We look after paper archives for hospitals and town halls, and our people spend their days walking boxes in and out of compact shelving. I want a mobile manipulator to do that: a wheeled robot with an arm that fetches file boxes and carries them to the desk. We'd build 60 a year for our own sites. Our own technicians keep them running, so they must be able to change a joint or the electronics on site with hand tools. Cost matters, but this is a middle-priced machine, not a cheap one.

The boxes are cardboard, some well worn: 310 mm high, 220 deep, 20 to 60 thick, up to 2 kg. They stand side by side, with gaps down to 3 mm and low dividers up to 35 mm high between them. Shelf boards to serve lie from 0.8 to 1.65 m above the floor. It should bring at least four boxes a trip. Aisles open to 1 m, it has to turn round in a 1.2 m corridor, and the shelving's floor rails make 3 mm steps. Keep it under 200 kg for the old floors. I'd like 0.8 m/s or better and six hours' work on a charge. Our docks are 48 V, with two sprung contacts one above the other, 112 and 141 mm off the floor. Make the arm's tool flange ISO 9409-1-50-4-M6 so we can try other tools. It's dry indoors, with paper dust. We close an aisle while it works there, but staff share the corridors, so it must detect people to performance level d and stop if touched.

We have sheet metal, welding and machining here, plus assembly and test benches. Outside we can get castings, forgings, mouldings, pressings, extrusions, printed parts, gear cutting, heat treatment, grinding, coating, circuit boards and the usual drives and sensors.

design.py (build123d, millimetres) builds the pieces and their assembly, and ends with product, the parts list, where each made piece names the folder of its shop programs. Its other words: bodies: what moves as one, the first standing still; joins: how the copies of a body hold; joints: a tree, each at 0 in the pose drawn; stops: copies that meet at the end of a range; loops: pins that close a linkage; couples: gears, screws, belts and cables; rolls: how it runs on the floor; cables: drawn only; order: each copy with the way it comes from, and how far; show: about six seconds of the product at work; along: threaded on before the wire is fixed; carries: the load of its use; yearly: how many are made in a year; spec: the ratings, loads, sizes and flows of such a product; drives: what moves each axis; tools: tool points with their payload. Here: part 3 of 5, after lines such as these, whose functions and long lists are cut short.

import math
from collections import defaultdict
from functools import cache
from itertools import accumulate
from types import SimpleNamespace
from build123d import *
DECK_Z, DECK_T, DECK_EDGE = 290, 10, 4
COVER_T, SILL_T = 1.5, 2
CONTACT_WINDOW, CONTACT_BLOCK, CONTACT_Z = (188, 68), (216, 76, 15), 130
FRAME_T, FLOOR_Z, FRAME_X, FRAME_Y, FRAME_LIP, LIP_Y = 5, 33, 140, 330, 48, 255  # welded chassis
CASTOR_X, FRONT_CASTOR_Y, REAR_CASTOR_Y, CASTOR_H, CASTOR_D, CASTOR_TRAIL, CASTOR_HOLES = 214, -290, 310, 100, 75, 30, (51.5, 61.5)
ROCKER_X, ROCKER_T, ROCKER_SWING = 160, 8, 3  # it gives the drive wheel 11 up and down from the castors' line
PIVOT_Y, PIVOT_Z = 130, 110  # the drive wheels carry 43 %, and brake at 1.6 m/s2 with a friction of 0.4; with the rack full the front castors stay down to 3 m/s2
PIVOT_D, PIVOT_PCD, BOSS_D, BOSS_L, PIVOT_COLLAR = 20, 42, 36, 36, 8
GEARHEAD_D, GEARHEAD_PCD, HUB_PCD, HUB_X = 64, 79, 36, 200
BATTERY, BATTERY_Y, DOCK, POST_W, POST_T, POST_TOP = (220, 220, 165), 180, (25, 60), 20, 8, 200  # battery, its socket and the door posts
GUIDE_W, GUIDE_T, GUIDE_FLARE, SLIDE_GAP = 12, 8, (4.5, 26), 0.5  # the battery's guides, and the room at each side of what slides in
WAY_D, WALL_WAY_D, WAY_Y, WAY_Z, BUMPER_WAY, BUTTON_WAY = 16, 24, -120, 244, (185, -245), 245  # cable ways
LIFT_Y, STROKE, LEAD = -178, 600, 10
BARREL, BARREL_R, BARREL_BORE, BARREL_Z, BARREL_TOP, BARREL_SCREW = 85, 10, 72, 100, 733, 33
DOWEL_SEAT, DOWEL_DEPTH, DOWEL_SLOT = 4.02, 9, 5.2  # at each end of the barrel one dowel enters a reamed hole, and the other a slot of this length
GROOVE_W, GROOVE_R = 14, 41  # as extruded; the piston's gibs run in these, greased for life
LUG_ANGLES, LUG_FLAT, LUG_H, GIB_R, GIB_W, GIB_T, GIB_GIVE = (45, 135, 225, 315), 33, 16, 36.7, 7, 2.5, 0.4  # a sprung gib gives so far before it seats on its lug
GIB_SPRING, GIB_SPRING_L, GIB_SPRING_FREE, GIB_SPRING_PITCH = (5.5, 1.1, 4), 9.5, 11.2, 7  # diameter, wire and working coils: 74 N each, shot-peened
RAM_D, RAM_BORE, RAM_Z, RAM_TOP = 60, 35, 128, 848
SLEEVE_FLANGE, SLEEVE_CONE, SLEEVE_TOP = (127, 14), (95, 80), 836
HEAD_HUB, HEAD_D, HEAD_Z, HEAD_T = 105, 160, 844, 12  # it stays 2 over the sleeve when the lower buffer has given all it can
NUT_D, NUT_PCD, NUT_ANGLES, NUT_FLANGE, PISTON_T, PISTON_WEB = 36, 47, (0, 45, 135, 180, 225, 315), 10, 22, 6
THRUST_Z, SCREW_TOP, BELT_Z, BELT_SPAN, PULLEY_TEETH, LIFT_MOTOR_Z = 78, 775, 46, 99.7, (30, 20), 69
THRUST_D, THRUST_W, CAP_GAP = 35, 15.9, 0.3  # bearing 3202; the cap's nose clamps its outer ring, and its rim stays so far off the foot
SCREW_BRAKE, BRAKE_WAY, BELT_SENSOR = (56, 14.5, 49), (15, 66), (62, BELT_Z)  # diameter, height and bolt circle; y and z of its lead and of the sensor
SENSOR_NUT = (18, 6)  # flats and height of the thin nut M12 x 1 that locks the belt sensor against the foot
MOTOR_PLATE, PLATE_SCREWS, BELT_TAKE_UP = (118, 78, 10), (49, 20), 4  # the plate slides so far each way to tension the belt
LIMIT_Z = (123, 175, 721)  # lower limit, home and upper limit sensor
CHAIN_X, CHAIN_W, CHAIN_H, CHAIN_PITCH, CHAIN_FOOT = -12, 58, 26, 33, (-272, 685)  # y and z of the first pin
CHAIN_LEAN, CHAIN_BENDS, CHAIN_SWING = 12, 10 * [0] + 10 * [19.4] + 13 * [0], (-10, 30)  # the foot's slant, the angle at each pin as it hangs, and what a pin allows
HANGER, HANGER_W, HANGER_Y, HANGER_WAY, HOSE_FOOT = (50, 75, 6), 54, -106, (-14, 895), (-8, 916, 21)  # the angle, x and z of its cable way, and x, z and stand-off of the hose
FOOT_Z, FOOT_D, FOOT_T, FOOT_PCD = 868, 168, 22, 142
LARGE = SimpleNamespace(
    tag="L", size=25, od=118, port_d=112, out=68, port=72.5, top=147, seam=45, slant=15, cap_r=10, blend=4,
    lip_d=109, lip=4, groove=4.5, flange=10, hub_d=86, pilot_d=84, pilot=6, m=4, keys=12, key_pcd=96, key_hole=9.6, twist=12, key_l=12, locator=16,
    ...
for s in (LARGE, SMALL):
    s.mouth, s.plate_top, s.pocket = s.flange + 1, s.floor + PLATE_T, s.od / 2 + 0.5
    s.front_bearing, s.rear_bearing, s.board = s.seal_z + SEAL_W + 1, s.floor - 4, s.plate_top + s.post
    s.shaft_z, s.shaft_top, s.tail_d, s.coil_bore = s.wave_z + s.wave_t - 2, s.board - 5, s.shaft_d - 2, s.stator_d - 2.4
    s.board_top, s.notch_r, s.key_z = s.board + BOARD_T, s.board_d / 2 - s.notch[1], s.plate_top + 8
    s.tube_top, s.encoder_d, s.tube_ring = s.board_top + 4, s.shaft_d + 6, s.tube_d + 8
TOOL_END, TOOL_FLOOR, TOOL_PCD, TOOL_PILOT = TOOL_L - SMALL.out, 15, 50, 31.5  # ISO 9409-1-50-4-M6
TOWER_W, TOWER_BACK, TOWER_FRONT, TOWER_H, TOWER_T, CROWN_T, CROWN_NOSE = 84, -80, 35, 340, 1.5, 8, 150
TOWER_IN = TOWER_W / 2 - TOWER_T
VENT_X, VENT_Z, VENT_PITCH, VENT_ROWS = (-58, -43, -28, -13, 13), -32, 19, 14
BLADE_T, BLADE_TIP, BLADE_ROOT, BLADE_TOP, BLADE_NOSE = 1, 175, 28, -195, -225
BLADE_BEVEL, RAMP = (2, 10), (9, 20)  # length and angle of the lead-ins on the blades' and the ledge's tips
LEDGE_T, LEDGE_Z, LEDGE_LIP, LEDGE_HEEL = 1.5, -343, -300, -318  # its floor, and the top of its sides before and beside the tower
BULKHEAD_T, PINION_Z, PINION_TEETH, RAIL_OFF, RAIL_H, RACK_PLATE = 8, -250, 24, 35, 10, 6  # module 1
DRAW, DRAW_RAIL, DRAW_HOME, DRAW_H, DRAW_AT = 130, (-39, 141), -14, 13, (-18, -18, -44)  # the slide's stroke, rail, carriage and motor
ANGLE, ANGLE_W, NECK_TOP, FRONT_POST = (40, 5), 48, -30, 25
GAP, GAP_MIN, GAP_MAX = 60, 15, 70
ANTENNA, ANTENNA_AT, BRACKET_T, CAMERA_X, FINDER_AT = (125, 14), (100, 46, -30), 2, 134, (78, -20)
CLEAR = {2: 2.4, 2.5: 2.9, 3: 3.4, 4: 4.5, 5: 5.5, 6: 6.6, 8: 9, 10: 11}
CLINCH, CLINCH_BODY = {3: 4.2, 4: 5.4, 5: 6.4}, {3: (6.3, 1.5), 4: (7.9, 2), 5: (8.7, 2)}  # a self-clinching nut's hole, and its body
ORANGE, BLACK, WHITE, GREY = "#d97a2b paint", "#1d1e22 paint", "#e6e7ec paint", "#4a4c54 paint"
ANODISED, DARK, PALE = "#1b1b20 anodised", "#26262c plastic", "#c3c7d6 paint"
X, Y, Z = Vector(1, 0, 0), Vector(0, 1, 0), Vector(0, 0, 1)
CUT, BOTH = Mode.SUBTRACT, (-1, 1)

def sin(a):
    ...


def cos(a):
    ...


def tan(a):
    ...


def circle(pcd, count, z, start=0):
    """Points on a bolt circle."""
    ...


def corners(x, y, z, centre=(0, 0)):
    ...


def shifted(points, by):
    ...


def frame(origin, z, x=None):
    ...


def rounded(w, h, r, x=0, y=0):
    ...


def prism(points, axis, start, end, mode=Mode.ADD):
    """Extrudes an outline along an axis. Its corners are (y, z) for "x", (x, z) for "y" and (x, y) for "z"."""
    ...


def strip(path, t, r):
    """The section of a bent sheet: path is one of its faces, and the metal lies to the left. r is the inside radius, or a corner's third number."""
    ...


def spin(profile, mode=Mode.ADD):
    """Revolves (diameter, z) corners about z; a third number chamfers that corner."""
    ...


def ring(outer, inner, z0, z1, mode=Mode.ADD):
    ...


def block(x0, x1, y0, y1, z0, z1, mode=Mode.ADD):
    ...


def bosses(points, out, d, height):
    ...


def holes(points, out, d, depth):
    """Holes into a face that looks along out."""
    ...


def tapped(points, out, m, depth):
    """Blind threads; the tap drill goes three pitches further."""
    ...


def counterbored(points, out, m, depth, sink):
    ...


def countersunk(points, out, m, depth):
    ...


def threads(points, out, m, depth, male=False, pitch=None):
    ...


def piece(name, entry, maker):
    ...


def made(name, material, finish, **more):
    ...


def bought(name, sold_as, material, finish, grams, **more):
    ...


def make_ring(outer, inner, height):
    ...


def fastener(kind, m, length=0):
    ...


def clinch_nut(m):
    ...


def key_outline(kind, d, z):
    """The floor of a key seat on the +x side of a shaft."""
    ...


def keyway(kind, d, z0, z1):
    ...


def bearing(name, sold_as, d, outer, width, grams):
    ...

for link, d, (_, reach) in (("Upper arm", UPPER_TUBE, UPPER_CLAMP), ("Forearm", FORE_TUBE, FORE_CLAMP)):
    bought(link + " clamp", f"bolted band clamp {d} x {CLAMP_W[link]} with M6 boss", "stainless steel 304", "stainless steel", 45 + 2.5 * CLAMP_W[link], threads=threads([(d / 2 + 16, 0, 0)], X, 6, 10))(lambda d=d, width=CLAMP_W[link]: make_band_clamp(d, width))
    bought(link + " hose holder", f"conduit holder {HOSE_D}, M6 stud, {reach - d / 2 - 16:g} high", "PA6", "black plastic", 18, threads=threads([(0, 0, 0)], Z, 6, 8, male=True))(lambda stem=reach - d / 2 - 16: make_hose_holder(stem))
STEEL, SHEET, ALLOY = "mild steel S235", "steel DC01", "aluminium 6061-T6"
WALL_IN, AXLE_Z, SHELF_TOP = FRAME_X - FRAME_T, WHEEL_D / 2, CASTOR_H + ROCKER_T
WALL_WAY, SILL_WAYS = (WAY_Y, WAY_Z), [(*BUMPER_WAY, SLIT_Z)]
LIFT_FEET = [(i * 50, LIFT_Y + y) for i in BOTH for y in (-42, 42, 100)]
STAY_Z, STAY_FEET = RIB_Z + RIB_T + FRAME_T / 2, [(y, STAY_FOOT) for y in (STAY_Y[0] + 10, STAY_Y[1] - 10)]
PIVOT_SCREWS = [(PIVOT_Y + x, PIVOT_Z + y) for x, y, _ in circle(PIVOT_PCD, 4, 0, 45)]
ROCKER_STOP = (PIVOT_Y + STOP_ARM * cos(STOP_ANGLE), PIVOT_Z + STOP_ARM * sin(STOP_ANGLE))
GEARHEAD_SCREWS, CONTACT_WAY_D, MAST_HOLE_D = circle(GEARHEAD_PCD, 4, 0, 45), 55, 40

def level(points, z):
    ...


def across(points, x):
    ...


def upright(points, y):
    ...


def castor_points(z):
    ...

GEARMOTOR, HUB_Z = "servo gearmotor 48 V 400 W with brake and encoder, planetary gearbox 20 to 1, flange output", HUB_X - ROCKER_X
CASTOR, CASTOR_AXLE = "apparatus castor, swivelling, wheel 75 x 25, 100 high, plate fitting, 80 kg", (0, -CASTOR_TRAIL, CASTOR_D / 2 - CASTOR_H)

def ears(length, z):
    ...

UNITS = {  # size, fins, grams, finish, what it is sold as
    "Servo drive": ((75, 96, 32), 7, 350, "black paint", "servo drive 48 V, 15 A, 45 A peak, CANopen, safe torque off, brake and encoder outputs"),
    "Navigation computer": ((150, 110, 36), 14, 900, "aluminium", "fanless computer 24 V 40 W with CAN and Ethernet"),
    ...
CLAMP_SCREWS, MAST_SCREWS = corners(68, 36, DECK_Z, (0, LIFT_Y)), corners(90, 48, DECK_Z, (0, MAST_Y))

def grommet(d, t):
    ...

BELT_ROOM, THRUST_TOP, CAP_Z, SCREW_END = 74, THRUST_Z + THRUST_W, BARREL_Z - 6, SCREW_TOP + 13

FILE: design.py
BARREL_SCREWS, CAP_SCREWS, MOTOR_SCREWS = corners(BARREL_SCREW, BARREL_SCREW, 0), circle(46, 4, BARREL_Z), circle(70, 4, 0, 45)
NUT_SCREWS = [(NUT_PCD / 2 * cos(a), NUT_PCD / 2 * sin(a), 0) for a in NUT_ANGLES]
HEAD_SCREWS, PISTON_Z, FLANGE_TOP = circle(NUT_PCD, 6, RAM_TOP), RAM_Z - PISTON_T, BARREL_TOP + SLEEVE_FLANGE[1]
BUSH_Z, BUSH_L, WIPER_L = (BARREL_TOP - 3, SLEEVE_TOP - 37), 30, 7
NUT_DOWELS, HEAD_DOWELS, BARREL_DOWELS = circle(NUT_PCD, 2, RAM_Z, 22.5), circle(NUT_PCD, 2, RAM_TOP, 30), [(i * 18, -i * 38.5, BARREL_Z) for i in BOTH]  # they carry J1's torque
SLEEVE_DOWELS = shifted(BARREL_DOWELS, Z * (BARREL_TOP - BARREL_Z))  # they set the bushes over the grooves; both ends' holes are reamed in a jig that locates in these
BRAKE_SCREWS, WEB_Z, GIB_BACK = circle(SCREW_BRAKE[2], 3, 0, 45), RAM_Z - PISTON_WEB, GROOVE_W / 2 - GIB_T
# Two opposite gibs lie solid on their lugs; the other two are sprung, and turn the piston onto them with 11 N m, over the 9 that J1 takes to start.
# So the arm has no play at rest, the grooves may stray by 0.3, and they push the ram aside with 300 N at most.
GIBS = [Rot(0, 0, a) * Pos(GIB_R, 0, PISTON_Z + PISTON_T / 2) * Rot(0, 0, 180 * k) for k, a in enumerate(LUG_ANGLES)]
GIB_SPRINGS, GIB_SEAT = [(0, GIB_BACK, j * GIB_SPRING_PITCH / 2) for j in BOTH], GIB_SPRING[0] + 0.2
CHAIN_WAYS = [-Z * cos(CHAIN_LEAN + a) - Y * sin(CHAIN_LEAN + a) for a in accumulate(CHAIN_BENDS)]
CHAIN_PINS = list(accumulate((w * CHAIN_PITCH for w in CHAIN_WAYS), initial=Vector(CHAIN_X, *CHAIN_FOOT)))
CHAIN_ENDS, CHAIN_EAR, CHAIN_SCREW_X = [frame(CHAIN_PINS[k], X.cross(CHAIN_WAYS[k]), X) for k in (0, -1)], 26, (-10, 10)  # each bracket lies in line with its run
ANCHOR_SEAT, HANGER_SEAT = (Plane(Pos(0, -LIFT_Y) * at * frame((0, j * CHAIN_EAR, -j * CHAIN_H / 2), Z * j, X)) for at, j in zip(CHAIN_ENDS, BOTH))
ANCHOR_Z, ANCHOR_X, LIMIT_X = round(ANCHOR_SEAT.origin.Z), (-32, 32), 26
PLATE_Z = LIFT_MOTOR_Z - MOTOR_PLATE[2]
HANGER_UNDER, HANGER_SCREWS = FOOT_Z - HEAD_T - HANGER[2], [(CHAIN_X + i * 18, -64) for i in BOTH]


def lugged(d, width, reach):
    """A round outline with four lugs on its diagonals."""
    with BuildSketch() as section:
        Circle(d / 2)
        for angle in LUG_ANGLES[:2]:
            RectangleRounded(2 * reach, width, 0.5, rotation=angle)
        fillet([v for v in section.vertices() if abs(Vector(v).length - d / 2) < 0.01 and abs(v.Y) > 1], 0.5)
    return section.sketch


def dowel_seats(points, out):
    """A hole, and a slot that points at it: its flanks take the torque, and its length the scatter of the dowels' distance."""
    hole, slot = map(Vector, points)
    holes([hole], out, DOWEL_SEAT, DOWEL_DEPTH)
    with BuildSketch(Plane(slot, x_dir=hole - slot, z_dir=out)) as section:
        SlotOverall(DOWEL_SLOT, DOWEL_SEAT)
    extrude(section.sketch, amount=DOWEL_DEPTH, dir=-out, mode=CUT)


@made("Lift foot", ALLOY, "aluminium")
def make_lift_foot():
    with BuildPart() as p:
        prism(rounded(120, 195, 8, 0, 42.5), "z", FLOOR_Z, BARREL_Z)
        block(-60, 60, 55, 140, PLATE_Z, BARREL_Z, CUT)
        prism(rounded(82, 172, 10, 0, 44), "z", FLOOR_Z, BELT_ROOM, CUT)
        spin([(0, BELT_ROOM), (30, BELT_ROOM), (30, THRUST_Z), (THRUST_D, THRUST_Z), (THRUST_D, CAP_Z), (BARREL_BORE, CAP_Z), (BARREL_BORE, BARREL_Z), (0, BARREL_Z)], CUT)
        tapped(shifted(CAP_SCREWS, (0, 0, -6)), Z, 4, 9)
        holes(shifted(BARREL_SCREWS, (0, 0, BARREL_Z)), Z, CLEAR[6], BARREL_Z - BELT_ROOM)
        tapped(corners(*PLATE_SCREWS, PLATE_Z, (0, BELT_SPAN)), Z, 6, 12)
        tapped([(x, y - LIFT_Y, FLOOR_Z) for x, y in LIFT_FEET], -Z, 8, 17)
        tapped(shifted(BRAKE_SCREWS, Z * BELT_ROOM), -Z, 3, 7)
        dowel_seats(BARREL_DOWELS, Z)
        holes(across([BRAKE_WAY], 60), X, 7, 20)
        holes(across([BELT_SENSOR], 60), X, 12, 20)  # M12 x 1
    return p.part


@made("Motor plate", ALLOY, "aluminium")
def make_motor_plate():
    with BuildPart() as p:
        prism(rounded(*MOTOR_PLATE[:2], 6), "z", -MOTOR_PLATE[2], 0)
        holes([(0, 0, 0)], Z, 50.3, MOTOR_PLATE[2])
        holes(MOTOR_SCREWS, Z, 5, MOTOR_PLATE[2])
        with BuildSketch():
            with Locations(*corners(*PLATE_SCREWS, 0)):
                SlotCenterToCenter(2 * BELT_TAKE_UP, 7.2, rotation=90)
        extrude(amount=-MOTOR_PLATE[2], mode=CUT)
    return p.part


@made("Thrust cap", ALLOY, "aluminium")
def make_thrust_cap():
    nose, rim = THRUST_D - 0.2, CAP_Z + CAP_GAP
    with BuildPart() as p:
        spin([(30, THRUST_TOP, 0.3), (nose, THRUST_TOP), (nose, rim), (55.9, rim, 0.5), (55.9, BARREL_Z), (30, BARREL_Z, 0.3)])
        countersunk(CAP_SCREWS, Z, 4, 6)
    return p.part


@made("Lift barrel", "aluminium 6063-T6", ANODISED)
def make_lift_barrel():
    bore = lugged(BARREL_BORE, GROOVE_W, GROOVE_R)
    with BuildPart() as p:
        prism(rounded(BARREL, BARREL, BARREL_R), "z", BARREL_Z, BARREL_TOP)
        extrude(Plane.XY.offset(BARREL_Z) * bore, amount=BARREL_TOP - BARREL_Z, dir=Z, mode=CUT)
        tapped(shifted(BARREL_SCREWS, (0, 0, BARREL_Z)), -Z, 6, 16)
        tapped(shifted(BARREL_SCREWS, (0, 0, BARREL_TOP)), Z, 6, 14)
        holes(BARREL_DOWELS, -Z, 3.98, 8)
        holes(SLEEVE_DOWELS, Z, 3.98, 8)
        tapped([(LIMIT_X, BARREL / 2, z) for z in LIMIT_Z], Y, 3, 5)
        tapped([(x, -BARREL / 2, ANCHOR_Z) for x in ANCHOR_X], -Y, 4, 7)
    return p.part


def make_lug(sprung):
    back, face = 0.5 - GROOVE_W / 2, GIB_BACK - GIB_GIVE * sprung
    with BuildPart() as p:
        prism(rounded(face - back, LUG_H, 1.1, (face + back) / 2), "x", -GIB_W / 2 - 0.2, GIB_W / 2 + 0.2)
        if sprung:
            holes(GIB_SPRINGS, Y, GIB_SEAT, GIB_SPRING_L)
    return p.part


@made("Piston", "aluminium 7075-T6", "aluminium")
def make_piston():
    lugs = [at * make_lug(k % 2) for k, at in enumerate(GIBS)]
    with BuildPart() as p:  # the bushes centre the ram; only the gibs touch the barrel
        with BuildSketch(Plane.XY.offset(PISTON_Z)):
            Circle((BARREL_BORE - 0.9) / 2)
            Rectangle(2 * LUG_FLAT, 2 * LUG_FLAT, rotation=LUG_ANGLES[0], mode=Mode.INTERSECT)
        extrude(amount=PISTON_T)
        add(lugs)
        with BuildSketch(Plane.XY.offset(PISTON_Z)) as room:  # for the nut's flange
            Circle(30)
            Rectangle(60, 45, mode=Mode.INTERSECT)
            fillet([v for v in room.vertices() if abs(v.Y) > 22], 4)
        extrude(amount=PISTON_T - PISTON_WEB, mode=CUT)
        holes([(0, 0, RAM_Z)], Z, NUT_D + 0.04, PISTON_WEB)
        holes(shifted(NUT_SCREWS, (0, 0, RAM_Z)), Z, CLEAR[6], PISTON_WEB)
        holes(NUT_DOWELS, Z, 5.02, PISTON_WEB)
        holes([(0, 31, RAM_Z)], Z, 6.05, 10)  # for the limit sensors' magnet
    return p.part


@made("Gib", "acetal (POM)", "white plastic")
def make_gib():
    face, end, lug = GROOVE_W / 2, PISTON_T / 2 - 0.5, LUG_H / 2 + 0.05
    half = [(face, end - 2.5), (face - 1, end), (-2, end), (-2, lug), (GIB_BACK, lug, 1)]
    with BuildPart() as p:  # its legs straddle the lug, and its ramps lead it into the barrel
        prism(half + [(y, -z, *r) for y, z, *r in half[::-1]], "x", -GIB_W / 2, GIB_W / 2)
    return p.part


made("Gib spring", "spring steel", "steel")(lambda: make_ring(GIB_SPRING[0], GIB_SPRING[0] - 2 * GIB_SPRING[1], GIB_SPRING_L))


@made("Ram", "steel C45", "blackened steel")
def make_ram():
    with BuildPart() as p:
        spin([(NUT_D + 1, RAM_Z, 0.5), (RAM_D - 0.05, RAM_Z, 0.5), (RAM_D - 0.05, RAM_TOP, 1), (RAM_BORE, RAM_TOP), (RAM_BORE, RAM_Z + 38), (NUT_D + 1, RAM_Z + 38)])
        tapped(shifted(NUT_SCREWS, (0, 0, RAM_Z)), -Z, 6, 16)
        tapped(HEAD_SCREWS, Z, 6, 14)
        holes(NUT_DOWELS, -Z, 4.98, 10.5)
        holes(HEAD_DOWELS, Z, 5.98, 8)
    return p.part

@made("Guide sleeve", ALLOY, ANODISED)
def make_guide_sleeve():
    low, (d, _), seat = BUSH_Z[0], SLEEVE_FLANGE, RAM_D + 5
    with BuildPart() as p:
        spin([(seat, low, 0.5), (BARREL_BORE - 0.8, low, 0.5), (BARREL_BORE - 0.8, BARREL_TOP), (d, BARREL_TOP, 1), (d, FLANGE_TOP, 1), (SLEEVE_CONE[0], FLANGE_TOP), (SLEEVE_CONE[1], SLEEVE_TOP, 1),
              (RAM_D + 8, SLEEVE_TOP, 0.5), (RAM_D + 8, SLEEVE_TOP - WIPER_L), (seat, SLEEVE_TOP - WIPER_L, 0.5), (seat, BUSH_Z[1]), (RAM_D + 2, BUSH_Z[1]), (RAM_D + 2, low + BUSH_L), (seat, low + BUSH_L)])
        counterbored(shifted(BARREL_SCREWS, (0, 0, SLEEVE_TOP)), Z, 6, SLEEVE_TOP - BARREL_TOP, SLEEVE_TOP - FLANGE_TOP)
        dowel_seats(SLEEVE_DOWELS, -Z)
    return p.part


@made("Lift head", ALLOY, ANODISED)
def make_lift_head():
    under = FOOT_Z - HEAD_T
    with BuildPart() as p:
        spin([(30, RAM_TOP), (RAM_D, RAM_TOP), (RAM_D, HEAD_Z, 0.5), (HEAD_HUB, HEAD_Z, 1), (HEAD_HUB, under), (HEAD_D, under, 1), (HEAD_D, FOOT_Z, 3),
              (LARGE.pilot_d - 0.05, FOOT_Z), (LARGE.pilot_d - 0.05, FOOT_Z + 3, 0.5), (30, FOOT_Z + 3)])
        counterbored(shifted(HEAD_SCREWS, (0, 0, FOOT_Z + 3 - RAM_TOP)), Z, 6, FOOT_Z + 3 - RAM_TOP, 10)
        holes(circle(FOOT_PCD, 4, FOOT_Z, 45), Z, 8, HEAD_T)
        holes(level(HANGER_SCREWS, FOOT_Z), Z, 5, HEAD_T)
        holes([(FOOT_PCD / 2, 0, FOOT_Z)], Z, 5.98, HEAD_T)  # the dowel is pressed in
        holes(HEAD_DOWELS, -Z, 6.02, 7)
    return p.part


CLAMP_T, CLAMP_EDGE = 12, 54
CLAMP_JACKS = [([(i * CLAMP_EDGE, 0, DECK_Z + CLAMP_T / 2)], X * i) for i in BOTH] + [([(x, j * CLAMP_EDGE, DECK_Z + CLAMP_T / 2) for x in (-25, 25)], Y * j) for j in BOTH]


@made("Column clamp", ALLOY, "aluminium")
def make_column_clamp():
    with BuildPart() as p:
        prism(rounded(166, 2 * CLAMP_EDGE, 8), "z", DECK_Z, DECK_Z + CLAMP_T)
        prism(rounded(BARREL + 1, BARREL + 1, BARREL_R), "z", DECK_Z, DECK_Z + CLAMP_T, CUT)
        for i in BOTH:
            prism(rounded(60, 24, 4, i * (CLAMP_EDGE + 30)), "z", DECK_Z, DECK_Z + CLAMP_T, CUT)
        holes(shifted(CLAMP_SCREWS, (0, -LIFT_Y, 0)), -Z, CLEAR[8], CLAMP_T)
        for points, out in CLAMP_JACKS:  # set screws take up the play round the barrel
            holes(points, out, 6, CLAMP_EDGE - BARREL / 2)
    return p.part


@made("Screw steady", "acetal (POM)", "white plastic")
def make_screw_steady():
    with BuildPart() as p:
        spin([(15.05, SCREW_TOP, 0.5), (RAM_BORE - 0.4, SCREW_TOP, 1), (RAM_BORE - 0.4, SCREW_END, 1), (15.05, SCREW_END)])  # its washer is clamped on the screw's steel end
    return p.part


BALL_SCREW, LIFT_SERVO = "ball screw and nut 20 x 10, thread 680 long, 12 kN", "servo motor 48 V 400 W, 1.27 N m, 60 flange, brake and absolute encoder"
NUT_Z, LOCK_Z, PULLEY_UNDER = WEB_Z - NUT_FLANGE, THRUST_Z - 5, BELT_Z - 10
SCREW_KEY_Z, MOTOR_KEY_Z, BRAKE_Z, SCREW_TAIL = BELT_Z + 7, -19, BELT_ROOM - SCREW_BRAKE[1], (0, 0, PULLEY_UNDER + 0.5)


@bought("Ball screw", BALL_SCREW, "bearing steel", "bright steel", 1650, threads=threads([(0, 0, THRUST_Z)], Z, 15, 8, True, 1) + threads([(0, 0, SCREW_END)], Z, 8, 16) + threads([SCREW_TAIL], -Z, 4, 12))
def make_ball_screw():
    seat = key_outline("screw", 12, SCREW_KEY_Z)
    with BuildPart() as p:
        spin([(0, SCREW_TAIL[2]), (12, SCREW_TAIL[2], 0.5), (12, LOCK_Z - 3), (15, LOCK_Z - 3), (15, THRUST_TOP), (20, THRUST_TOP), (20, SCREW_TOP), (15, SCREW_TOP), (15, SCREW_END, 0.5), (0, SCREW_END)])
        holes([(0, 0, SCREW_END)], Z, 8, 16)
        holes([SCREW_TAIL], -Z, 4, 12)
        extrude(seat, amount=4, dir=X, mode=CUT)
    return p.part


HOLDING_BRAKE = "spring-applied brake, thin, keyed hub, 1.3 N m, 24 V, 56 x 14.5"  # the raised arm turns the screw with 0.55 N m


@bought("Screw brake", HOLDING_BRAKE, "steel", "zinc steel", 190)
def make_screw_brake():
    with BuildPart() as p:
        ring(SCREW_BRAKE[0], 27, BRAKE_Z, BELT_ROOM)
        ring(43, 0, BRAKE_Z + 1.8, BRAKE_Z + 4.2, CUT)
        holes(shifted(BRAKE_SCREWS, Z * BRAKE_Z), -Z, CLEAR[3], SCREW_BRAKE[1])
    return p.part


@bought("Screw brake disc", HOLDING_BRAKE, "steel", "grey steel", 40)
def make_screw_brake_disc():
    with BuildPart() as p:
        ring(26.6, 12, BELT_Z + 10, LOCK_Z - 3)
        ring(42, 12, BRAKE_Z + 2, BRAKE_Z + 4)
        keyway("screw", 12, BELT_Z, LOCK_Z)
    return p.part


@bought("Belt sensor", "diffuse light sensor M12 x 1, 45 long, 24 V, with test input", "brass", "nickel", 25, threads=threads([(0, 0, 10)], Z, 12, 40, True, 1))
def make_belt_sensor():
    with BuildPart() as p:
        spin([(0, -30), (12, -30, 0.5), (12, 10), (10, 10), (10, 15), (0, 15)])
    return p.part


def make_sensor_nut():
    flats, height = SENSOR_NUT
    with BuildPart() as p:
        prism([q[:2] for q in circle(flats / cos(30), 6, 0)], "z", 0, height)
        ring(12, 0, 0, height, CUT)
    return p.part


piece("Sensor nut", {"bought": "ISO4035 M12x1", "finish": "zinc steel"}, make_sensor_nut)


@bought("Ball nut", BALL_SCREW, "bearing steel", "grey steel", 338)
def make_ball_nut():
    with BuildPart() as p:
        spin([(20.1, NUT_Z), (58, NUT_Z), (58, WEB_Z), (NUT_D, WEB_Z), (NUT_D, NUT_Z + 51, 1), (20.1, NUT_Z + 51)])
        for j in BOTH:
            block(-30, 30, j * 22, j * 30, NUT_Z, WEB_Z, CUT)
        holes(shifted(NUT_SCREWS, (0, 0, NUT_Z)), -Z, CLEAR[6], NUT_FLANGE)
    return p.part


@bought("Lift motor", LIFT_SERVO, "aluminium, steel", "black paint", 1650)
def make_lift_motor():
    with BuildPart() as p:
        prism(rounded(60, 60, 3), "z", 0, 135)
        ring(50, 0, -3, 0)
        holes(shifted(MOTOR_SCREWS, (0, 0, 135)), Z, 17, 128)
        holes(MOTOR_SCREWS, -Z, CLEAR[5], 7)
        holes([(0, 0, -3)], -Z, 14.2, 100)
        block(30, 42, -10, 10, 95, 125)  # plugs
    return p.part


@bought("Lift motor shaft", LIFT_SERVO, "steel", "bright steel", 150)
def make_lift_motor_shaft():
    seat = key_outline("motor", 14, MOTOR_KEY_Z)
    with BuildPart() as p:
        spin([(0, -30), (14, -30, 0.5), (14, 96.9), (0, 96.9)])
        extrude(seat, amount=5, dir=X, mode=CUT)
    return p.part


def pulley_d(teeth):
    return round(teeth * 5 / math.pi - 1.14, 2)  # HTD 5M


def make_pulley(teeth, kind, bore, flange):
    """The belt slips off the one without flanges, which has no hub either."""
    d = pulley_d(teeth)
    with BuildPart() as p:
        ring(d, bore, -8.5, 8.5)
        holes(circle(d - 1.2, teeth, 8.5), Z, 3.05, 17)
        for z in (-10, 8.5):
            ring(d + 7 if flange else d - 5, bore, z, z + 1.5)
        if flange:
            ring(28, bore, 10, 18)
            holes([(0, 14, 14)], Y, 4, 14)
        keyway(kind, bore, -10, 18)
    return p.part


for name, teeth, kind, bore, flange in (("Screw pulley", PULLEY_TEETH[0], "screw", 12, False), ("Motor pulley", PULLEY_TEETH[1], "motor", 14, True)):
    listed = {"threads": threads([(0, 14, 14)], Y, 4, 14 - bore / 2)} if flange else {}
    bought(name, f"timing pulley HTD 5M, {teeth} teeth, 15 mm belt, bore {bore} with keyway", "aluminium 6061", "aluminium", 3 * teeth, **listed)(lambda size=(teeth, kind, bore, flange): make_pulley(*size))


@bought("Lift belt", "timing belt HTD 5M, 15 wide, endless, 325 long, 65 teeth", "rubber CR", "black rubber", 20)
def make_lift_belt():
    a, b = (pulley_d(t) / 2 for t in PULLEY_TEETH)
    lean = math.degrees(math.asin((a - b) / BELT_SPAN))
    with BuildPart() as p:
        for more, mode in ((1.8, Mode.ADD), (0, CUT)):
            with BuildSketch(Plane.XY.offset(BELT_Z)):
                Circle(a + more)
                with Locations((0, BELT_SPAN)):
                    Circle(b + more)
                Polygon(*[(i * (r + more) * cos(lean), y + (r + more) * sin(lean)) for i, r, y in ((1, a, 0), (1, b, BELT_SPAN), (-1, b, BELT_SPAN), (-1, a, 0))], align=None)
            extrude(amount=7.5, both=True, mode=mode)
    return p.part


bearing("Thrust bearing", f"double-row angular contact ball bearing 3202, 15 x {THRUST_D} x {THRUST_W}", 15, THRUST_D, THRUST_W, 66)
bought("Lock nut", "self-locking lock nut M15 x 1, 25 x 5", "steel", "blackened steel", 7, threads=threads([(0, 0, 5)], Z, 15, 5, pitch=1))(lambda: make_ring(25, 15, 5))
bought("Ram bush", "wrapped bush 60 x 65 x 30", "steel, PTFE lined", "bronze", 110)(lambda: make_ring(RAM_D + 5, RAM_D, BUSH_L))
bought("Ram wiper", "wiper 60 x 68 x 7", "TPU", "black rubber", 6)(lambda: make_ring(RAM_D + 8, RAM_D - 0.05, WIPER_L))
bought("Piston magnet", "disc magnet 6 x 10", "neodymium", "nickel", 2)(lambda: make_ring(6, 0, 10))
bought("Steady washer", "large washer ISO 7093, 8.4 x 24 x 2", "steel", "zinc steel", 6)(lambda: make_ring(24, 8.4, 2))
bought("Pulley washer", "large washer 4.3 x 20 x 2", "steel", "zinc steel", 5)(lambda: make_ring(20, 4.3, 2))
made("Lower buffer", "rubber NBR", "black rubber")(lambda: make_ring(BARREL_BORE - 1, 59, PISTON_Z - CAP_Z - 1))  # it gives 5 before metal meets; the drive's peak takes 3
made("Upper buffer", "rubber NBR", "black rubber")(lambda: make_ring(BARREL_BORE - 1, 61, BUSH_Z[0] - RAM_Z - STROKE + 1))


@bought("Limit sensor", "magnetic cylinder switch 24 V, screw mount", "PA6", "black plastic", 8)
def make_limit_sensor():
    with BuildPart() as p:
        block(-36, 4.5, -5, 5, 0, 6)
        holes([(0, 0, 6)], Z, CLEAR[3], 6)
    return p.part


def seat_points(seat):
    return [seat.origin + X * x for x in CHAIN_SCREW_X]


@made("Chain anchor", ALLOY, ANODISED)
def make_chain_anchor():
    y0, y1 = round(ANCHOR_SEAT.origin.Y) - 4, -BARREL / 2
    with BuildPart() as p:
        prism(rounded(BARREL - 5, 22, 3, 0, ANCHOR_Z), "y", y0, y1)
        split(bisect_by=ANCHOR_SEAT, keep=Keep.BOTTOM)
        counterbored([(x, y0, ANCHOR_Z) for x in ANCHOR_X], -Y, 4, y1 - y0, y1 - y0 - 14)
        tapped(seat_points(ANCHOR_SEAT), ANCHOR_SEAT.z_dir, 4, 10)
    return p.part


@made("Chain hanger", ALLOY, ANODISED)
def make_chain_hanger():
    (w, h, t), y, z, seat = HANGER, HANGER_Y, HANGER_UNDER, HANGER_SEAT.origin
    slope = CHAIN_WAYS[-1].Y / CHAIN_WAYS[-1].Z
    nose = [(y, seat.Z + (y - seat.Y) / slope, 8), (seat.Y + (z - seat.Z) * slope, z)]
    with BuildPart() as p:
        prism([*nose, (y + w, z), (y + w, z + t), (y + t, z + t, 8), (y + t, z + h), (y, z + h)], "x", CHAIN_X - HANGER_W / 2, CHAIN_X + HANGER_W / 2)
        holes(level(HANGER_SCREWS, z), -Z, CLEAR[5], t)
        tapped(seat_points(HANGER_SEAT), HANGER_SEAT.z_dir, 4, 7)
        holes(upright([HANGER_WAY], y - t), -Y, 22, 2 * t)  # the arm's cable goes through to its socket
        holes(upright([HOSE_FOOT[:2]], y), -Y, 6, t)
    return p.part


CHAIN, CHAIN_IN, CHAIN_R = "cable chain 48 x 20 inside, pitch 33, radius 63, reverse radius 190, with end brackets", CHAIN_W / 2 - 5, CHAIN_H / 2


def cheeks(y, reach, pins):
    """The side plates of a link round the pivot at y: the inner pair carries the pins, the outer pair the eyes."""
    tip, (a, b) = y - math.copysign(CHAIN_R, reach), ((0, 2.4) if pins else (2.5, 5))
    for i in BOTH:
        prism([(tip, -CHAIN_R, CHAIN_R - 0.5), (tip, CHAIN_R, CHAIN_R - 0.5), (y + reach, CHAIN_R), (y + reach, -CHAIN_R)], "x", *sorted((i * (CHAIN_IN + a), i * (CHAIN_IN + b))))
        bosses([(i * CHAIN_IN, y, 0)], X * i, 8, 5) if pins else holes([(i * CHAIN_W / 2, y, 0)], X * i, 8.15, 3)


@bought("Chain link", CHAIN, "PA6", DARK, 12)
def make_chain_link():
    middle = CHAIN_PITCH / 2
    with BuildPart() as p:
        cheeks(0, middle, False)
        cheeks(CHAIN_PITCH, -middle, True)
        block(-CHAIN_W / 2, CHAIN_W / 2, middle - 2.5, middle + 2.5, -CHAIN_R, CHAIN_R)
        block(-CHAIN_IN, CHAIN_IN, 0, CHAIN_PITCH, 2.5 - CHAIN_R, CHAIN_R - 2, CUT)
        block(0.2 - CHAIN_IN, CHAIN_IN - 0.2, 2, CHAIN_PITCH - 2, CHAIN_R - 2, CHAIN_R)
    return p.part


def make_chain_end(j):
    """j = -1: the fixed bracket, screwed on by its back. j = 1: the moving one, screwed on by its front."""
    half = CHAIN_IN + 2 + j
    with BuildPart() as p:
        cheeks(0, j * (CHAIN_EAR + 10), j < 0)
        block(-half, half, j * (CHAIN_EAR - 10), j * (CHAIN_EAR + 10), -j * (CHAIN_R - 3), -j * CHAIN_R)
        holes([(x, j * CHAIN_EAR, CHAIN_R) for x in CHAIN_SCREW_X], Z, CLEAR[4], CHAIN_H)
    return p.part


bought("Chain foot", CHAIN, "PA6", DARK, 10)(lambda: make_chain_end(-1))
bought("Chain head", CHAIN, "PA6", DARK, 10)(lambda: make_chain_end(1))


# ---------------------------------------------------------------- gripper: the blades slide out over the ledge
FACE_X, PITCH_R, BACKLASH = BULKHEAD_T / 2, PINION_TEETH / 2, 0.08
RACK_X, JAW_RUN, BLADE_Y = FACE_X + RAIL_H, (GAP_MAX - GAP_MIN) / 4, (GAP_MAX + GAP_MIN) / 4
JAW_Y, HOLDER_X, HOLDER_T, JAW_TOP, STOP_PIN_Z = GAP / 2 - BLADE_Y, (RACK_X + RACK_PLATE, BLADE_ROOT - 0.5, 41), 6, RAIL_OFF + 12, 20
JAW_GAPS, JAW_RACK_L, DRAW_GAPS, DRAW_RACK = range(-7, 8), 48, range(-2, 44), (-10, 140)
CROWN_SCREWS, BACK_SCREWS = [(x, -CROWN_T / 2) for x in (-70, 28)], [(TOWER_BACK + 10, z) for z in (-35, -170, -305)]
LEDGE_SCREWS, BLADE_SCREWS = [(x, -329) for x in (-50, 22)], [(34.5, z) for z in (-38, 0, 38)]
BLOCK_SCREWS, RAIL_SCREWS = [(y, z) for y, z, _ in corners(5, 7.5, 0)], [(y, 0) for y in (-30, 30)]
DRAW_RAIL_SCREWS, DRAW_BLOCK_SCREWS, DRAW_BLOCK_L = [(DRAW_RAIL[0] + 15 + 25 * k, 0) for k in (0, 1, 3, 5, 6)], [(x, y) for x, y, _ in corners(10, 10, 0, (DRAW_HOME, 0))], 45.4
DRAW_STOPS = [(DRAW_HOME - 1 - DRAW_BLOCK_L / 2 - 2, 10), (DRAW_HOME + DRAW + DRAW_BLOCK_L / 2 + 2, 10)]
JAW_MOTOR, DRAW_MOTOR, DRAW_FRAME = frame((0, 0, PINION_Z), X, Y), frame(DRAW_AT, -Y, -X), frame(DRAW_AT, Z, -Y)
MOTOR_FACE, MOTOR_FLANK, DRAW_RACK_SCREWS = corners(10, 10, -FACE_X), [(-14, y, z) for y in (-9, 9) for z in (-27, -15)], [(RACK_X + RACK_PLATE / 2, y) for y in (-4, 63, 128)]
JAW_MOTOR_SCREWS, DRAW_MOTOR_SCREWS = [(x, PINION_Z + y) for x, y, _ in MOTOR_FACE], [(DRAW_AT[1] - z, DRAW_AT[2] + y) for _, y, z in MOTOR_FLANK]
ANGLE_TOP, ANGLE_SCREWS, FRONT_SCREWS = -CROWN_T - DRAW_H, [(i * 18, z) for i in BOTH for z in (-36, -54)], [(-18, -72), (18, -72), (0, -180)]
CAMERA_SCREWS, FINDER_SCREWS = [(CAMERA_X, j * 22.5) for j in BOTH], [(FINDER_AT[0] + i * 10, FINDER_AT[1]) for i in BOTH]
BRACKET_X, DRIVE_Z, LEAD_WAYS, LEAD_WAY_D = (74, 106), -150, [(0, -80), (0, -256), (22, -318)], 14
DRIVE_SCREWS = [(0, DRIVE_Z + y) for _, y, _ in ears(UNITS["Gripper drive"][0][1], 0)]
CLIP_D, CLIP_LEG, CLIP_SCREW, CLIP_POST = 8, 9, (VENT_X[-1], VENT_Z - VENT_PITCH), (19, -180, 40)  # x and z of the fixed clip's screw; y, z and length of the moving one's post
RACK_HEADS = [(DRAW_AT[0] + y, DRAW_AT[1] - x) for x, y in DRAW_RACK_SCREWS]


@made("Gripper crown", ALLOY, ANODISED)
def make_gripper_crown():
    with BuildPart() as p:
        prism([(TOWER_BACK, -TOWER_IN, 2), (CROWN_NOSE, -TOWER_IN, 10), (CROWN_NOSE, TOWER_IN, 10), (TOWER_BACK, TOWER_IN, 2)], "z", -CROWN_T, 0)
        ring(TOOL_PILOT - 0.04, 0, 0, 4)
        for window in (rounded(31, 54, 7, -59.5), rounded(74, 13, 6, 78, 15.5)):  # they lighten it, and let the drive's heat out
            prism(window, "z", -CROWN_T, 0, CUT)
        counterbored(circle(TOOL_PCD, 4, -CROWN_T, 45), -Z, 6, CROWN_T, 4)
        holes([(TOOL_PCD / 2, 0, 0)], Z, 5.98, CROWN_T)  # the pins are pressed in
        holes(level(DRAW_STOPS, 0), Z, 3.98, CROWN_T)
        holes(level(DRAW_RAIL_SCREWS, -CROWN_T), -Z, 3, CROWN_T + 4)
        countersunk(level(RACK_HEADS, 0), Z, 3, CROWN_T)
        holes([(x, 27, 0) for x in BRACKET_X], Z, 4, CROWN_T)
        holes(level(CAMERA_SCREWS + FINDER_SCREWS, 0), Z, CLEAR[3], CROWN_T)
        for j in BOTH:
            tapped(upright(CROWN_SCREWS, j * TOWER_IN), Y * j, 4, 8)
    return p.part


@made("Gripper side", "aluminium 5052-H32", ANODISED)
def make_gripper_side():
    with BuildPart() as p:
        prism(rounded(TOWER_FRONT - TOWER_BACK, TOWER_H, 2, (TOWER_FRONT + TOWER_BACK) / 2, -TOWER_H / 2), "y", 0, TOWER_T)
        with BuildSketch(Plane.XZ):
            with Locations(*[(x, VENT_Z - k * VENT_PITCH) for x in VENT_X for k in range(VENT_ROWS)]):
                SlotOverall(11, 4, rotation=90)
        extrude(amount=-TOWER_T, mode=CUT)
        for points, d in ((CROWN_SCREWS, CLEAR[4]), (BACK_SCREWS, CLEAR[3]), (LEDGE_SCREWS, CLINCH[4])):
            holes(upright(points, 0), -Y, d, TOWER_T)
    return p.part


@made("Gripper back", "aluminium 5052-H32", ANODISED)
def make_gripper_back():
    x = TOWER_BACK
    with BuildPart() as p:
        prism(strip([(x + 17, TOWER_IN), (x, TOWER_IN), (x, -TOWER_IN), (x + 17, -TOWER_IN)], TOWER_T, 2), "z", -TOWER_H, -CROWN_T - 0.5)
        holes(upright(BACK_SCREWS, TOWER_IN), Y, CLINCH[3], 2 * TOWER_IN)
        holes(across(LEAD_WAYS, x), -X, LEAD_WAY_D, TOWER_T)
        holes(across(DRIVE_SCREWS, x), -X, CLEAR[4], TOWER_T)
    return p.part


@made("Gripper front", "aluminium 5052-H32", ANODISED)
def make_gripper_front():
    x, top, low = FACE_X + FRONT_POST, NECK_TOP - 6, BLADE_TOP + 5
    with BuildPart() as p:
        prism(rounded(2 * TOWER_IN - 3, top - low, 3, 0, (top + low) / 2), "x", x, x + TOWER_T)
        holes(across(FRONT_SCREWS, x), -X, CLEAR[3], TOWER_T)
    return p.part


@made("Ledge", "aluminium 5052-H32", ANODISED)
def make_ledge():
    (length, angle), w, low, under = RAMP, TOWER_W / 2, LEDGE_Z - 2 * LEDGE_T, LEDGE_Z - LEDGE_T
    tip = BLADE_TIP - length
    with BuildPart() as p:
        prism(strip([(w, LEDGE_LIP), (w, LEDGE_Z), (-w, LEDGE_Z), (-w, LEDGE_LIP)], LEDGE_T, 2), "x", TOWER_BACK, tip)
        prism([(TOWER_BACK, low), (tip, low), (tip, LEDGE_LIP, 8), (TOWER_FRONT + 2, LEDGE_LIP, 3), (TOWER_FRONT + 2, LEDGE_HEEL, 3), (TOWER_BACK, LEDGE_HEEL, 3)], "y", -2 * w, 2 * w, Mode.INTERSECT)
        prism(strip([(tip - 1, under), (tip + 3, under), (tip + 3 + length * cos(angle), under - length * sin(angle))], LEDGE_T, 2), "y", 4 - w, w - 4)  # a box rides up this
        holes(upright(LEDGE_SCREWS, w + LEDGE_T), Y, CLEAR[4], 2 * (w + LEDGE_T))
    return p.part


@made("Slide angle", "aluminium 6063-T6", ANODISED)
def make_slide_angle():
    (leg, t), z = ANGLE, ANGLE_TOP
    x = FACE_X + t
    with BuildPart() as p:
        prism([(x, z), (x - leg, z), (x - leg, z - t), (x - t, z - t), (x - t, z - leg), (x, z - leg)], "y", -ANGLE_W / 2, ANGLE_W / 2)
        holes(level(DRAW_BLOCK_SCREWS, z), Z, CLEAR[3], t)
        holes(across(ANGLE_SCREWS, x), X, CLEAR[4], t)
    return p.part


@made("Gripper bulkhead", ALLOY, ANODISED)
def make_gripper_bulkhead():
    neck, half, top, low = ANGLE_W / 2, 37, PINION_Z + JAW_TOP - 1, PINION_Z - JAW_TOP + 1
    side = [(neck, NECK_TOP, 2), (neck, top + 13, 10), (half, top, 4), (half, low, 4)]
    with BuildPart() as p:
        prism(side + [(-y, z, r) for y, z, r in side[::-1]], "x", -FACE_X, FACE_X)
        prism(rounded(28, 84, 8, 0, -126), "x", -FACE_X, FACE_X, CUT)
        holes([(FACE_X, 0, PINION_Z)], X, 16.05, BULKHEAD_T)
        countersunk(across(JAW_MOTOR_SCREWS + DRAW_MOTOR_SCREWS, FACE_X), X, 3, BULKHEAD_T)
        holes(across([(y, PINION_Z + j * RAIL_OFF) for y, _ in RAIL_SCREWS for j in BOTH] + FRONT_SCREWS + [CLIP_POST[:2]], FACE_X), X, 3, BULKHEAD_T)
        holes(across(ANGLE_SCREWS, FACE_X), X, 4, BULKHEAD_T)
        holes([(FACE_X, 0, PINION_Z + j * STOP_PIN_Z) for j in BOTH], X, 4.98, BULKHEAD_T)  # the jaws' stop pins are pressed in
    return p.part


@made("Blade", "stainless spring steel 301", BLACK)
def make_blade():
    with BuildPart() as p:  # it passes over the shelf's low dividers; its edges are tumbled round
        prism([(BLADE_ROOT, LEDGE_LIP, 2), (BLADE_TIP, LEDGE_LIP, 10), (BLADE_TIP, BLADE_NOSE, 10), (TOWER_FRONT + 25, BLADE_TOP, 20), (BLADE_ROOT, BLADE_TOP, 2)], "y", -BLADE_T / 2, BLADE_T / 2)
        for j in BOTH:
            length, angle = BLADE_BEVEL
            prism([(BLADE_TIP - length, j * BLADE_T / 2), (BLADE_TIP, j * BLADE_T / 2), (BLADE_TIP, j * (BLADE_T / 2 - length * tan(angle)))], "z", LEDGE_LIP, BLADE_TOP, CUT)
        holes([(x, BLADE_T / 2, PINION_Z + z) for x, z in BLADE_SCREWS], Y, CLEAR[3], BLADE_T)
    return p.part


@made("Blade holder", ALLOY, ANODISED)
def make_blade_holder():
    (foot, bar, front), low = HOLDER_X, 2 * RAIL_OFF - JAW_TOP
    with BuildPart() as p:  # its bar passes over the other holder's foot
        prism([(foot, JAW_TOP), (foot, low), (bar, low, 3), (bar, -JAW_TOP), (front, -JAW_TOP), (front, JAW_TOP)], "y", BLADE_Y - HOLDER_T, BLADE_Y)
        block(foot, bar - 0.5, -11, BLADE_Y - HOLDER_T, low, JAW_TOP)
        counterbored([(bar - 0.5, y, RAIL_OFF + z) for y, z in BLOCK_SCREWS], X, 3, bar - foot, 3.8)
        holes(upright(BLADE_SCREWS, BLADE_Y), Y, 3, HOLDER_T)
    return p.part


def rack_teeth(gaps):
    half = math.pi / 4 + BACKLASH / 2
    for k in gaps:
        prism([(k * math.pi + i * (half - h * tan(20)), PITCH_R + h) for i, h in ((-1, -1), (1, -1), (1, 1.25), (-1, 1.25))], "x", RACK_X, RACK_X + RACK_PLATE, CUT)


@made("Jaw rack", "aluminium 7075-T6", "#3a3a40 anodised")
def make_jaw_rack():
    with BuildPart() as p:
        block(RACK_X, RACK_X + RACK_PLATE, -JAW_RACK_L / 2, JAW_RACK_L / 2, PITCH_R - 1, JAW_TOP)
        rack_teeth(JAW_GAPS)
        holes([(RACK_X, y, RAIL_OFF + z) for y, z in BLOCK_SCREWS], -X, CLEAR[3], RACK_PLATE)
        prism(rounded(2 * JAW_RUN + 5, 5.4, 2.5, 0, STOP_PIN_Z), "x", RACK_X, RACK_X + RACK_PLATE, CUT)  # its ends are the stops
    return p.part


@made("Draw rack", "aluminium 7075-T6", "#3a3a40 anodised")
def make_draw_rack():
    top = -CROWN_T - DRAW_AT[2]
    with BuildPart() as p:
        block(RACK_X, RACK_X + RACK_PLATE, *DRAW_RACK, PITCH_R - 1, top)
        rack_teeth(DRAW_GAPS)
        tapped(level(DRAW_RACK_SCREWS, top), Z, 3, 8)
    return p.part


PINION_FROM, PINION_TO, PINION_SCREW = RACK_X - 0.5, RACK_X + RACK_PLATE - 0.3, (0, 8, FACE_X + 5)


@made("Gripper pinion", "steel C45", "blackened steel")
def make_gripper_pinion():
    base = PITCH_R * cos(20)

    def flank(r):
        a = math.acos(min(base / r, 1))
        return math.degrees((math.pi / 2 - BACKLASH) / (2 * PITCH_R) + tan(20) - math.radians(20) - math.tan(a) + a)

    side = [(r, flank(r)) for r in (PITCH_R - 1.25, base, PITCH_R - 0.35, PITCH_R, PITCH_R + 0.5, PITCH_R + 1)]
    tooth = [(r, -a) for r, a in side] + side[::-1]
    with BuildPart() as p:
        prism([(r * cos(a + 360 * k / PINION_TEETH), r * sin(a + 360 * k / PINION_TEETH)) for k in range(PINION_TEETH) for r, a in tooth], "z", PINION_FROM, PINION_TO)
        ring(16, 0, FACE_X + 1, PINION_FROM)
        ring(6.01, 0, 0, PINION_TO, CUT)
        holes([PINION_SCREW], Y, 3, 8)
    return p.part


RAIL, SLIDE = "profile rail and carriage miniature 9, standard, 74 long, 1.86 kN", "profile rail and carriage miniature 12, long, 180 long, 3.72 kN"


@bought("Jaw rail", RAIL, "bearing steel", "ground steel", 28)
def make_jaw_rail():
    with BuildPart() as p:
        block(FACE_X, FACE_X + 6.5, -37, 37, -4.5, 4.5)
        for j in BOTH:
            block(FACE_X + 3.5, FACE_X + 5, -37, 37, j * 3.7, j * 4.5, CUT)
        counterbored(across(RAIL_SCREWS, FACE_X + 6.5), X, 3, 6.5, 3.5)
    return p.part


@bought("Jaw carriage", RAIL, "bearing steel", "ground steel", 16, threads=threads(across(BLOCK_SCREWS, RACK_X), X, 3, 3.3))
def make_jaw_carriage():
    with BuildPart() as p:
        block(FACE_X + 2, RACK_X, -14.45, 14.45, -10, 10)
        block(FACE_X, FACE_X + 6.55, -15, 15, -4.55, 4.55, CUT)
        for j in BOTH:
            block(FACE_X + 3.55, FACE_X + 4.95, -14.45, 14.45, j * 3.75, j * 4.6)
        holes(across(BLOCK_SCREWS, RACK_X), X, 3, 3.3)
    return p.part


@bought("Draw rail", SLIDE, "bearing steel", "ground steel", 117)
def make_draw_rail():
    with BuildPart() as p:
        block(*DRAW_RAIL, -6, 6, -CROWN_T - 8, -CROWN_T)
        for j in BOTH:
            block(*DRAW_RAIL, j * 5, j * 6, -CROWN_T - 6.5, -CROWN_T - 4.5, CUT)
        counterbored([(DRAW_RAIL_SCREWS[0][0] + 25 * k, 0, -CROWN_T - 8) for k in range(7)], -Z, 3, 8, 4.5)
    return p.part


@bought("Draw carriage", SLIDE, "bearing steel", "ground steel", 54, threads=threads(level(DRAW_BLOCK_SCREWS, ANGLE_TOP), -Z, 3, 3.5))
def make_draw_carriage():
    ends = DRAW_HOME - DRAW_BLOCK_L / 2, DRAW_HOME + DRAW_BLOCK_L / 2
    with BuildPart() as p:
        block(*ends, -13.5, 13.5, ANGLE_TOP, -CROWN_T - 3)
        block(*ends, -6.05, 6.05, -CROWN_T - 8.05, -CROWN_T, CUT)
        for j in BOTH:
            block(*ends, j * 5.05, j * 6.1, -CROWN_T - 6.45, -CROWN_T - 4.55)
        holes(level(DRAW_BLOCK_SCREWS, ANGLE_TOP), -Z, 3, 3.5)
    return p.part


def make_gearmotor():
    with BuildPart() as p:
        prism(rounded(28, 28, 2), "z", -FACE_X - 28, -FACE_X)
        bosses([(0, 14, -FACE_X - 14)], Y, 22, 85)
        block(9, 15, 86, 96, -FACE_X - 19, -FACE_X - 9)  # plug
        ring(16, 0, -FACE_X, 3 - FACE_X)
        holes([(0, 0, 3 - FACE_X)], Z, 6.1, 25)
        holes(MOTOR_FACE, Z, 3, 7)
        holes(MOTOR_FLANK, -X, 3, 7)
    return p.part


def make_gearmotor_shaft():
    with BuildPart() as p:
        ring(6, 0, -FACE_X - 21.9, PINION_TO)
        block(-3, 3, 2.5, 3, FACE_X, PINION_TO, CUT)  # flat for the set screw
    return p.part


for name, torque in (("Jaw motor", 1.2), ("Draw motor", 0.5)):
    sold_as = f"servo gearmotor 24 V 8 W with brake and encoder, right-angle planetary gearbox, {torque} N m"
    bought(name, sold_as, "aluminium, steel", "grey steel", 230, threads=threads(MOTOR_FACE, Z, 3, 7) + threads(MOTOR_FLANK, -X, 3, 7))(make_gearmotor)
    bought(name + " shaft", sold_as, "steel", "bright steel", 10)(make_gearmotor_shaft)


@bought("Lead clip", "P-clip 8 for an M3 screw", "PA6", "black plastic", 1)
def make_lead_clip():
    r = CLIP_D / 2 + 1
    with BuildPart() as p:
        block(-4, CLIP_LEG, -4, 4, 0, 2)
        bosses([(CLIP_LEG, -4, r)], Y, 2 * r, 8)
        holes([(CLIP_LEG, 4, r)], Y, CLIP_D, 8)
        holes([(0, 0, 2)], Z, CLEAR[3], 2)
    return p.part


ANTENNA_SCREWS = [(x, ANTENNA_AT[2] - 25) for x in BRACKET_X]


@made("Antenna bracket", "aluminium 5052-H32", ANODISED)
def make_antenna_bracket():
    y = ANTENNA_AT[1]
    with BuildPart() as p:
        prism(strip([(y, ANTENNA_AT[2] - 37), (y, BRACKET_T), (18, BRACKET_T)], BRACKET_T, 2), "x", BRACKET_X[0] - 10, BRACKET_X[1] + 10)
        holes([(x, 27, 0) for x in BRACKET_X], -Z, CLEAR[4], BRACKET_T)
        holes(upright(ANTENNA_SCREWS, y), Y, CLEAR[4], BRACKET_T)
    return p.part


@bought("Antenna", "UHF tag antenna 125 x 125, 6 dBi", "ABS", "white plastic", 170, threads=threads(upright(ANTENNA_SCREWS, ANTENNA_AT[1]), -Y, 4, 8))
def make_antenna():
    (size, t), (x, y, z) = ANTENNA, ANTENNA_AT
    with BuildPart() as p:
        prism(rounded(size, size, 14, x, z), "y", y, y + t)
        fillet(p.faces().sort_by(Axis.Y)[-1].edges(), 4)
        holes(upright(ANTENNA_SCREWS, y), -Y, 4, 8)
    return p.part


@bought("Camera", "depth camera 90 x 25 x 25, USB 3", "aluminium, glass", "#2c2d33 paint", 72, threads=threads(level(CAMERA_SCREWS, 0), -Z, 3, 6))
def make_camera():
    with BuildPart() as p:
        prism(rounded(90, 25, 10, 0, 12.5), "x", CAMERA_X - 12.5, CAMERA_X + 12.5)
        holes([(CAMERA_X + 12.5, y, 12.5) for y in (-32, -17, 0, 32)], X, 9, 1)  # lenses and projector
        holes(level(CAMERA_SCREWS, 0), -Z, 3, 6)
    return p.part


@bought("Rangefinder", "laser rangefinder 24 V, 50 to 1000 mm", "PBT", "black plastic", 45, threads=threads(level(FINDER_SCREWS, 0), -Z, 3, 6))
def make_rangefinder():
    x, y = FINDER_AT
    with BuildPart() as p:
        prism(rounded(36, 20, 3, x, y), "z", 0, 46)
        holes([(x + 18, y, 36)], X, 12, 1)
        holes(level(FINDER_SCREWS, 0), -Z, 3, 6)
    return p.part


# ---------------------------------------------------------------- where each copy stands, and the order of assembly
# Screws are of class 10.9, or 12.9 inside the arm, and all go in with medium threadlocker, which no join lists
PLACES, BODIES, JOINS, JOINTS, COUPLES, DRIVES, STOPS, CABLES = defaultdict(list), {"base": []}, [], [], [], [], [], []
ORDER, MODULES, HERE = [], [], Location()


def point(at, p=(0, 0, 0)):
    return [round(v, 4) for v in Plane(at).from_local_coords(Vector(p))]


def way(at, v=Z):
    return [round(b - a, 6) for a, b in zip(Plane(at).origin, Plane(at).from_local_coords(Vector(v)))]


def place(name, at, body):
    PLACES[name].append(at)
    BODIES.setdefault(body, []).append(copy := f"{name}-{len(PLACES[name])}")
    return copy


def step(steps, copies, at=HERE, out=Z, travel=60, **more):
    steps.append({"put": copies, "from": way(at, out), "travel": travel, **more})


def put(steps, name, at, body, out=Z, travel=60, join=None, **more):
    """Places one copy, which comes from the side out of its own coordinates."""
    step(steps, [copy := place(name, at, body)], at, out, travel, **more)
    JOINS.extend([copy, other, join[-1]] for other in (join or [0])[:-1])
    return copy


def screws(steps, kind, at, points, out, body, travel=0, **more):
    """Screws of a kind (type, thread, length), their heads toward out."""
    step(steps, copies := [place(fastener(*kind), at * frame(p, out), body) for p in points], at, out, travel or kind[-1] + 3, **more)
    return copies


def pressed(steps, name, at, points, out, body, host, travel):
    step(steps, copies := [place(name, at * frame(p, out), body) for p in points], at, out, travel)
    JOINS.extend([copy, host, "press"] for copy in copies)
    return copies


def clinch(steps, m, at, points, out, sheet, body="base"):
    """Threads in sheet are self-clinching nuts, on its side out."""
    pressed(steps, clinch_nut(m), at, points, out, body, sheet, 6)

def group(steps, name, inner, at=HERE, out=Z, travel=60, **more):
    steps.append({"group": name, "steps": inner})
    step(steps, ["@" + name], at, out, travel, **more)


def joint(name, kind, on, moves, at, p=(0, 0, 0), axis=Z, **more):
    JOINTS.append({"name": name, "type": kind, "on": on, "moves": moves, "at": point(at, p), "axis": way(at, axis), **more})


def put_bearing(steps, name, at, inner_body, outer_body, out):
    step(steps, rings := [place(name + " inner", at, inner_body), place(name + " outer", at, outer_body)], at, out, 30)
    return rings


def put_unit(steps, name, at, body):
    copy = put(steps, name, at, body)
    screws(steps, ("Cap screw", 4, 8), at, ears(UNITS[name][0][1], 2), Z, body)
    return copy


def put_castor(steps, name, at, body):
    parts = [place("Castor plate", at, body), place("Castor fork", at, name + " fork"), place("Castor wheel", at * frame(CASTOR_AXLE, X), name + " wheel")]
    step(steps, parts, at, -Z, 80)
    screws(steps, ("Button screw", 6, 10), at, castor_points(-2.5), -Z, body)
    joint(name + " swivel", "hinge", body, name + " fork", at)
    joint(name + " wheel", "hinge", name + " fork", name + " wheel", at, CASTOR_AXLE, X)
    WHEELS.append([name + " wheel", parts[2]])


def put_grommets(steps, d, t, at, points, out, body="base"):
    step(steps, [place(grommet(d, t), at * frame(p, out), body) for p in points], at, out, t + 20)


def put_limit_sensor(steps, z):
    put(steps, "Limit sensor", at := LIFT * frame((LIMIT_X, BARREL / 2, z), Y, X), "base", Z, 15)
    screws(steps, ("Cap screw", 3, 10), at, [(0, 0, 6)], Z, "base")


# chassis: MIG fillet welds
WHEELS, ENDS, SIDES = [], (HERE, Rot(0, 0, 180)), (("right", 1), ("left", -1))
floor = put(ORDER, "Chassis floor", HERE, "base")
walls = {i: put(ORDER, f"Chassis side {side}", HERE, "base", Z, 260, (floor, "weld")) for side, i in SIDES}
put(ORDER, "Chassis end", HERE, "base", Z, 260, (floor, *walls.values(), "weld"))
for i in BOTH:
    put(ORDER, "Door post", Pos(i * (WALL_IN - POST_W / 2), FRAME_Y - FRAME_T), "base", Y, 40, (floor, walls[i], "weld"))
    put(ORDER, "Battery guide", frame((i * (BATTERY[0] / 2 + SLIDE_GAP), 0, FLOOR_Z + GUIDE_T / 2), Z * i, X * i), "base", Z * i, 260, (floor, "weld"))  # stitch welds along its outer side only
for side, i in SIDES:
    at = frame((i * CASTOR_X, FRONT_CASTOR_Y, CASTOR_H), Z, X * i)
    shelf = put(ORDER, "Castor shelf", at, "base", X, 80, (walls[i], "weld"))
    put(ORDER, "Castor gusset", at, "base", X, 120, (walls[i], shelf, "weld"))
for end, (_, i) in zip(ENDS, SIDES):
    put(ORDER, "Sill plate", end, "base", X, 60, (walls[i], "weld"))
for end, (_, i) in zip(ENDS, SIDES):
    put_grommets(ORDER, WALL_WAY_D, FRAME_T, HERE, across([WALL_WAY], i * FRAME_X), X * i)
    put_grommets(ORDER, WAY_D, SILL_T, end, SILL_WAYS, Z)
put_grommets(ORDER, CONTACT_WAY_D, FRAME_T, HERE, [(0, -FRAME_Y, CONTACT_Z)], -Y)

# running gear: each drive wheel shares a rocker with a rear castor
for side, i in SIDES:
    put_castor(ORDER, f"{side} front castor", Pos(i * CASTOR_X, FRONT_CASTOR_Y, CASTOR_H), "base")
    pivot, axle = frame((i * FRAME_X, PIVOT_Y, PIVOT_Z), X * i, Y), frame((i * ROCKER_X, 0, AXLE_Z), X * i, Y * i)
    put(ORDER, "Rocker pin", pivot, "base")
    stop = put(ORDER, "Rocker stop", frame((i * FRAME_X, *ROCKER_STOP), X * i, Y), "base")
    screws(ORDER, ("Cap screw", 6, 12), HERE, across(PIVOT_SCREWS + [ROCKER_STOP], i * WALL_IN), X * -i, "base")
    steps, rocker, wheel = [], side + " rocker", side + " wheel"
    web = put(steps, "Rocker web", Pos(i * (ROCKER_X + ROCKER_T / 2) - ROCKER_T / 2, 0), rocker)
    boss = put(steps, "Rocker boss", pivot * Pos(0, 0, PIVOT_COLLAR), rocker, join=(web, "weld"))
    put(steps, "Rocker shelf", frame((i * CASTOR_X, REAR_CASTOR_Y, CASTOR_H), Z, X * i), rocker, -Z, join=(web, "weld"))
    for z, out in ((0, -Z), (BOSS_L - 15, Z)):
        put(steps, "Rocker bush", pivot * Pos(0, 0, PIVOT_COLLAR + z), rocker, out, 30, (boss, "press"))
    put_castor(steps, f"{side} rear castor", Pos(i * CASTOR_X, REAR_CASTOR_Y, CASTOR_H), rocker)
    step(steps, motor := [place("Wheel motor", axle, rocker), place("Wheel motor output", axle, wheel)], axle, -Z, 80)
    screws(steps, ("Cap screw", 5, 14), axle, shifted(GEARHEAD_SCREWS, Z * ROCKER_T), Z, rocker)
    WHEELS.insert(0, [wheel, put(steps, "Drive wheel", axle, wheel)])
    screws(steps, ("Cap screw", 6, 20), axle, circle(HUB_PCD, 6, HUB_Z + 10), Z, wheel)
    group(ORDER, rocker, steps, axle, Z, 260)
    put(ORDER, "Rocker washer", pivot * Pos(0, 0, PIVOT_COLLAR + BOSS_L + 0.2), "base")
    screws(ORDER, ("Cap screw", 8, 16), pivot, [(0, 0, PIVOT_COLLAR + BOSS_L + 3.2)], Z, "base")
    joint(rocker, "hinge", "base", rocker, HERE, point(pivot), X, range=[-ROCKER_SWING, ROCKER_SWING], holds_by="load")  # it swings freely, and the floor sets it
    STOPS += [{"joint": rocker, "at": j * ROCKER_SWING, "between": [web, stop]} for j in BOTH]
    joint(wheel, "hinge", rocker, wheel, HERE, point(axle), X)
    put(ORDER, "Skirt stay", at := frame((0, 0, STAY_Z), Z * i, X * i), "base", X)
    screws(ORDER, ("Cap screw", 6, 10), at, across(STAY_FEET, FRAME_X + FRAME_T), X, "base")
    DRIVES.append({"joint": wheel, "by": motor, "rated": 23, "peak": 68, "speed": 760, "brake": True})

# lift, built on the bench from its foot up
LIFT, steps, ram_steps, motor_steps = Pos(0, LIFT_Y), [], [], []
lift_foot = put(steps, "Lift foot", LIFT, "base")
thrust = put_bearing(steps, "Thrust bearing", LIFT * Pos(0, 0, THRUST_Z), "lift screw", "base", Z)
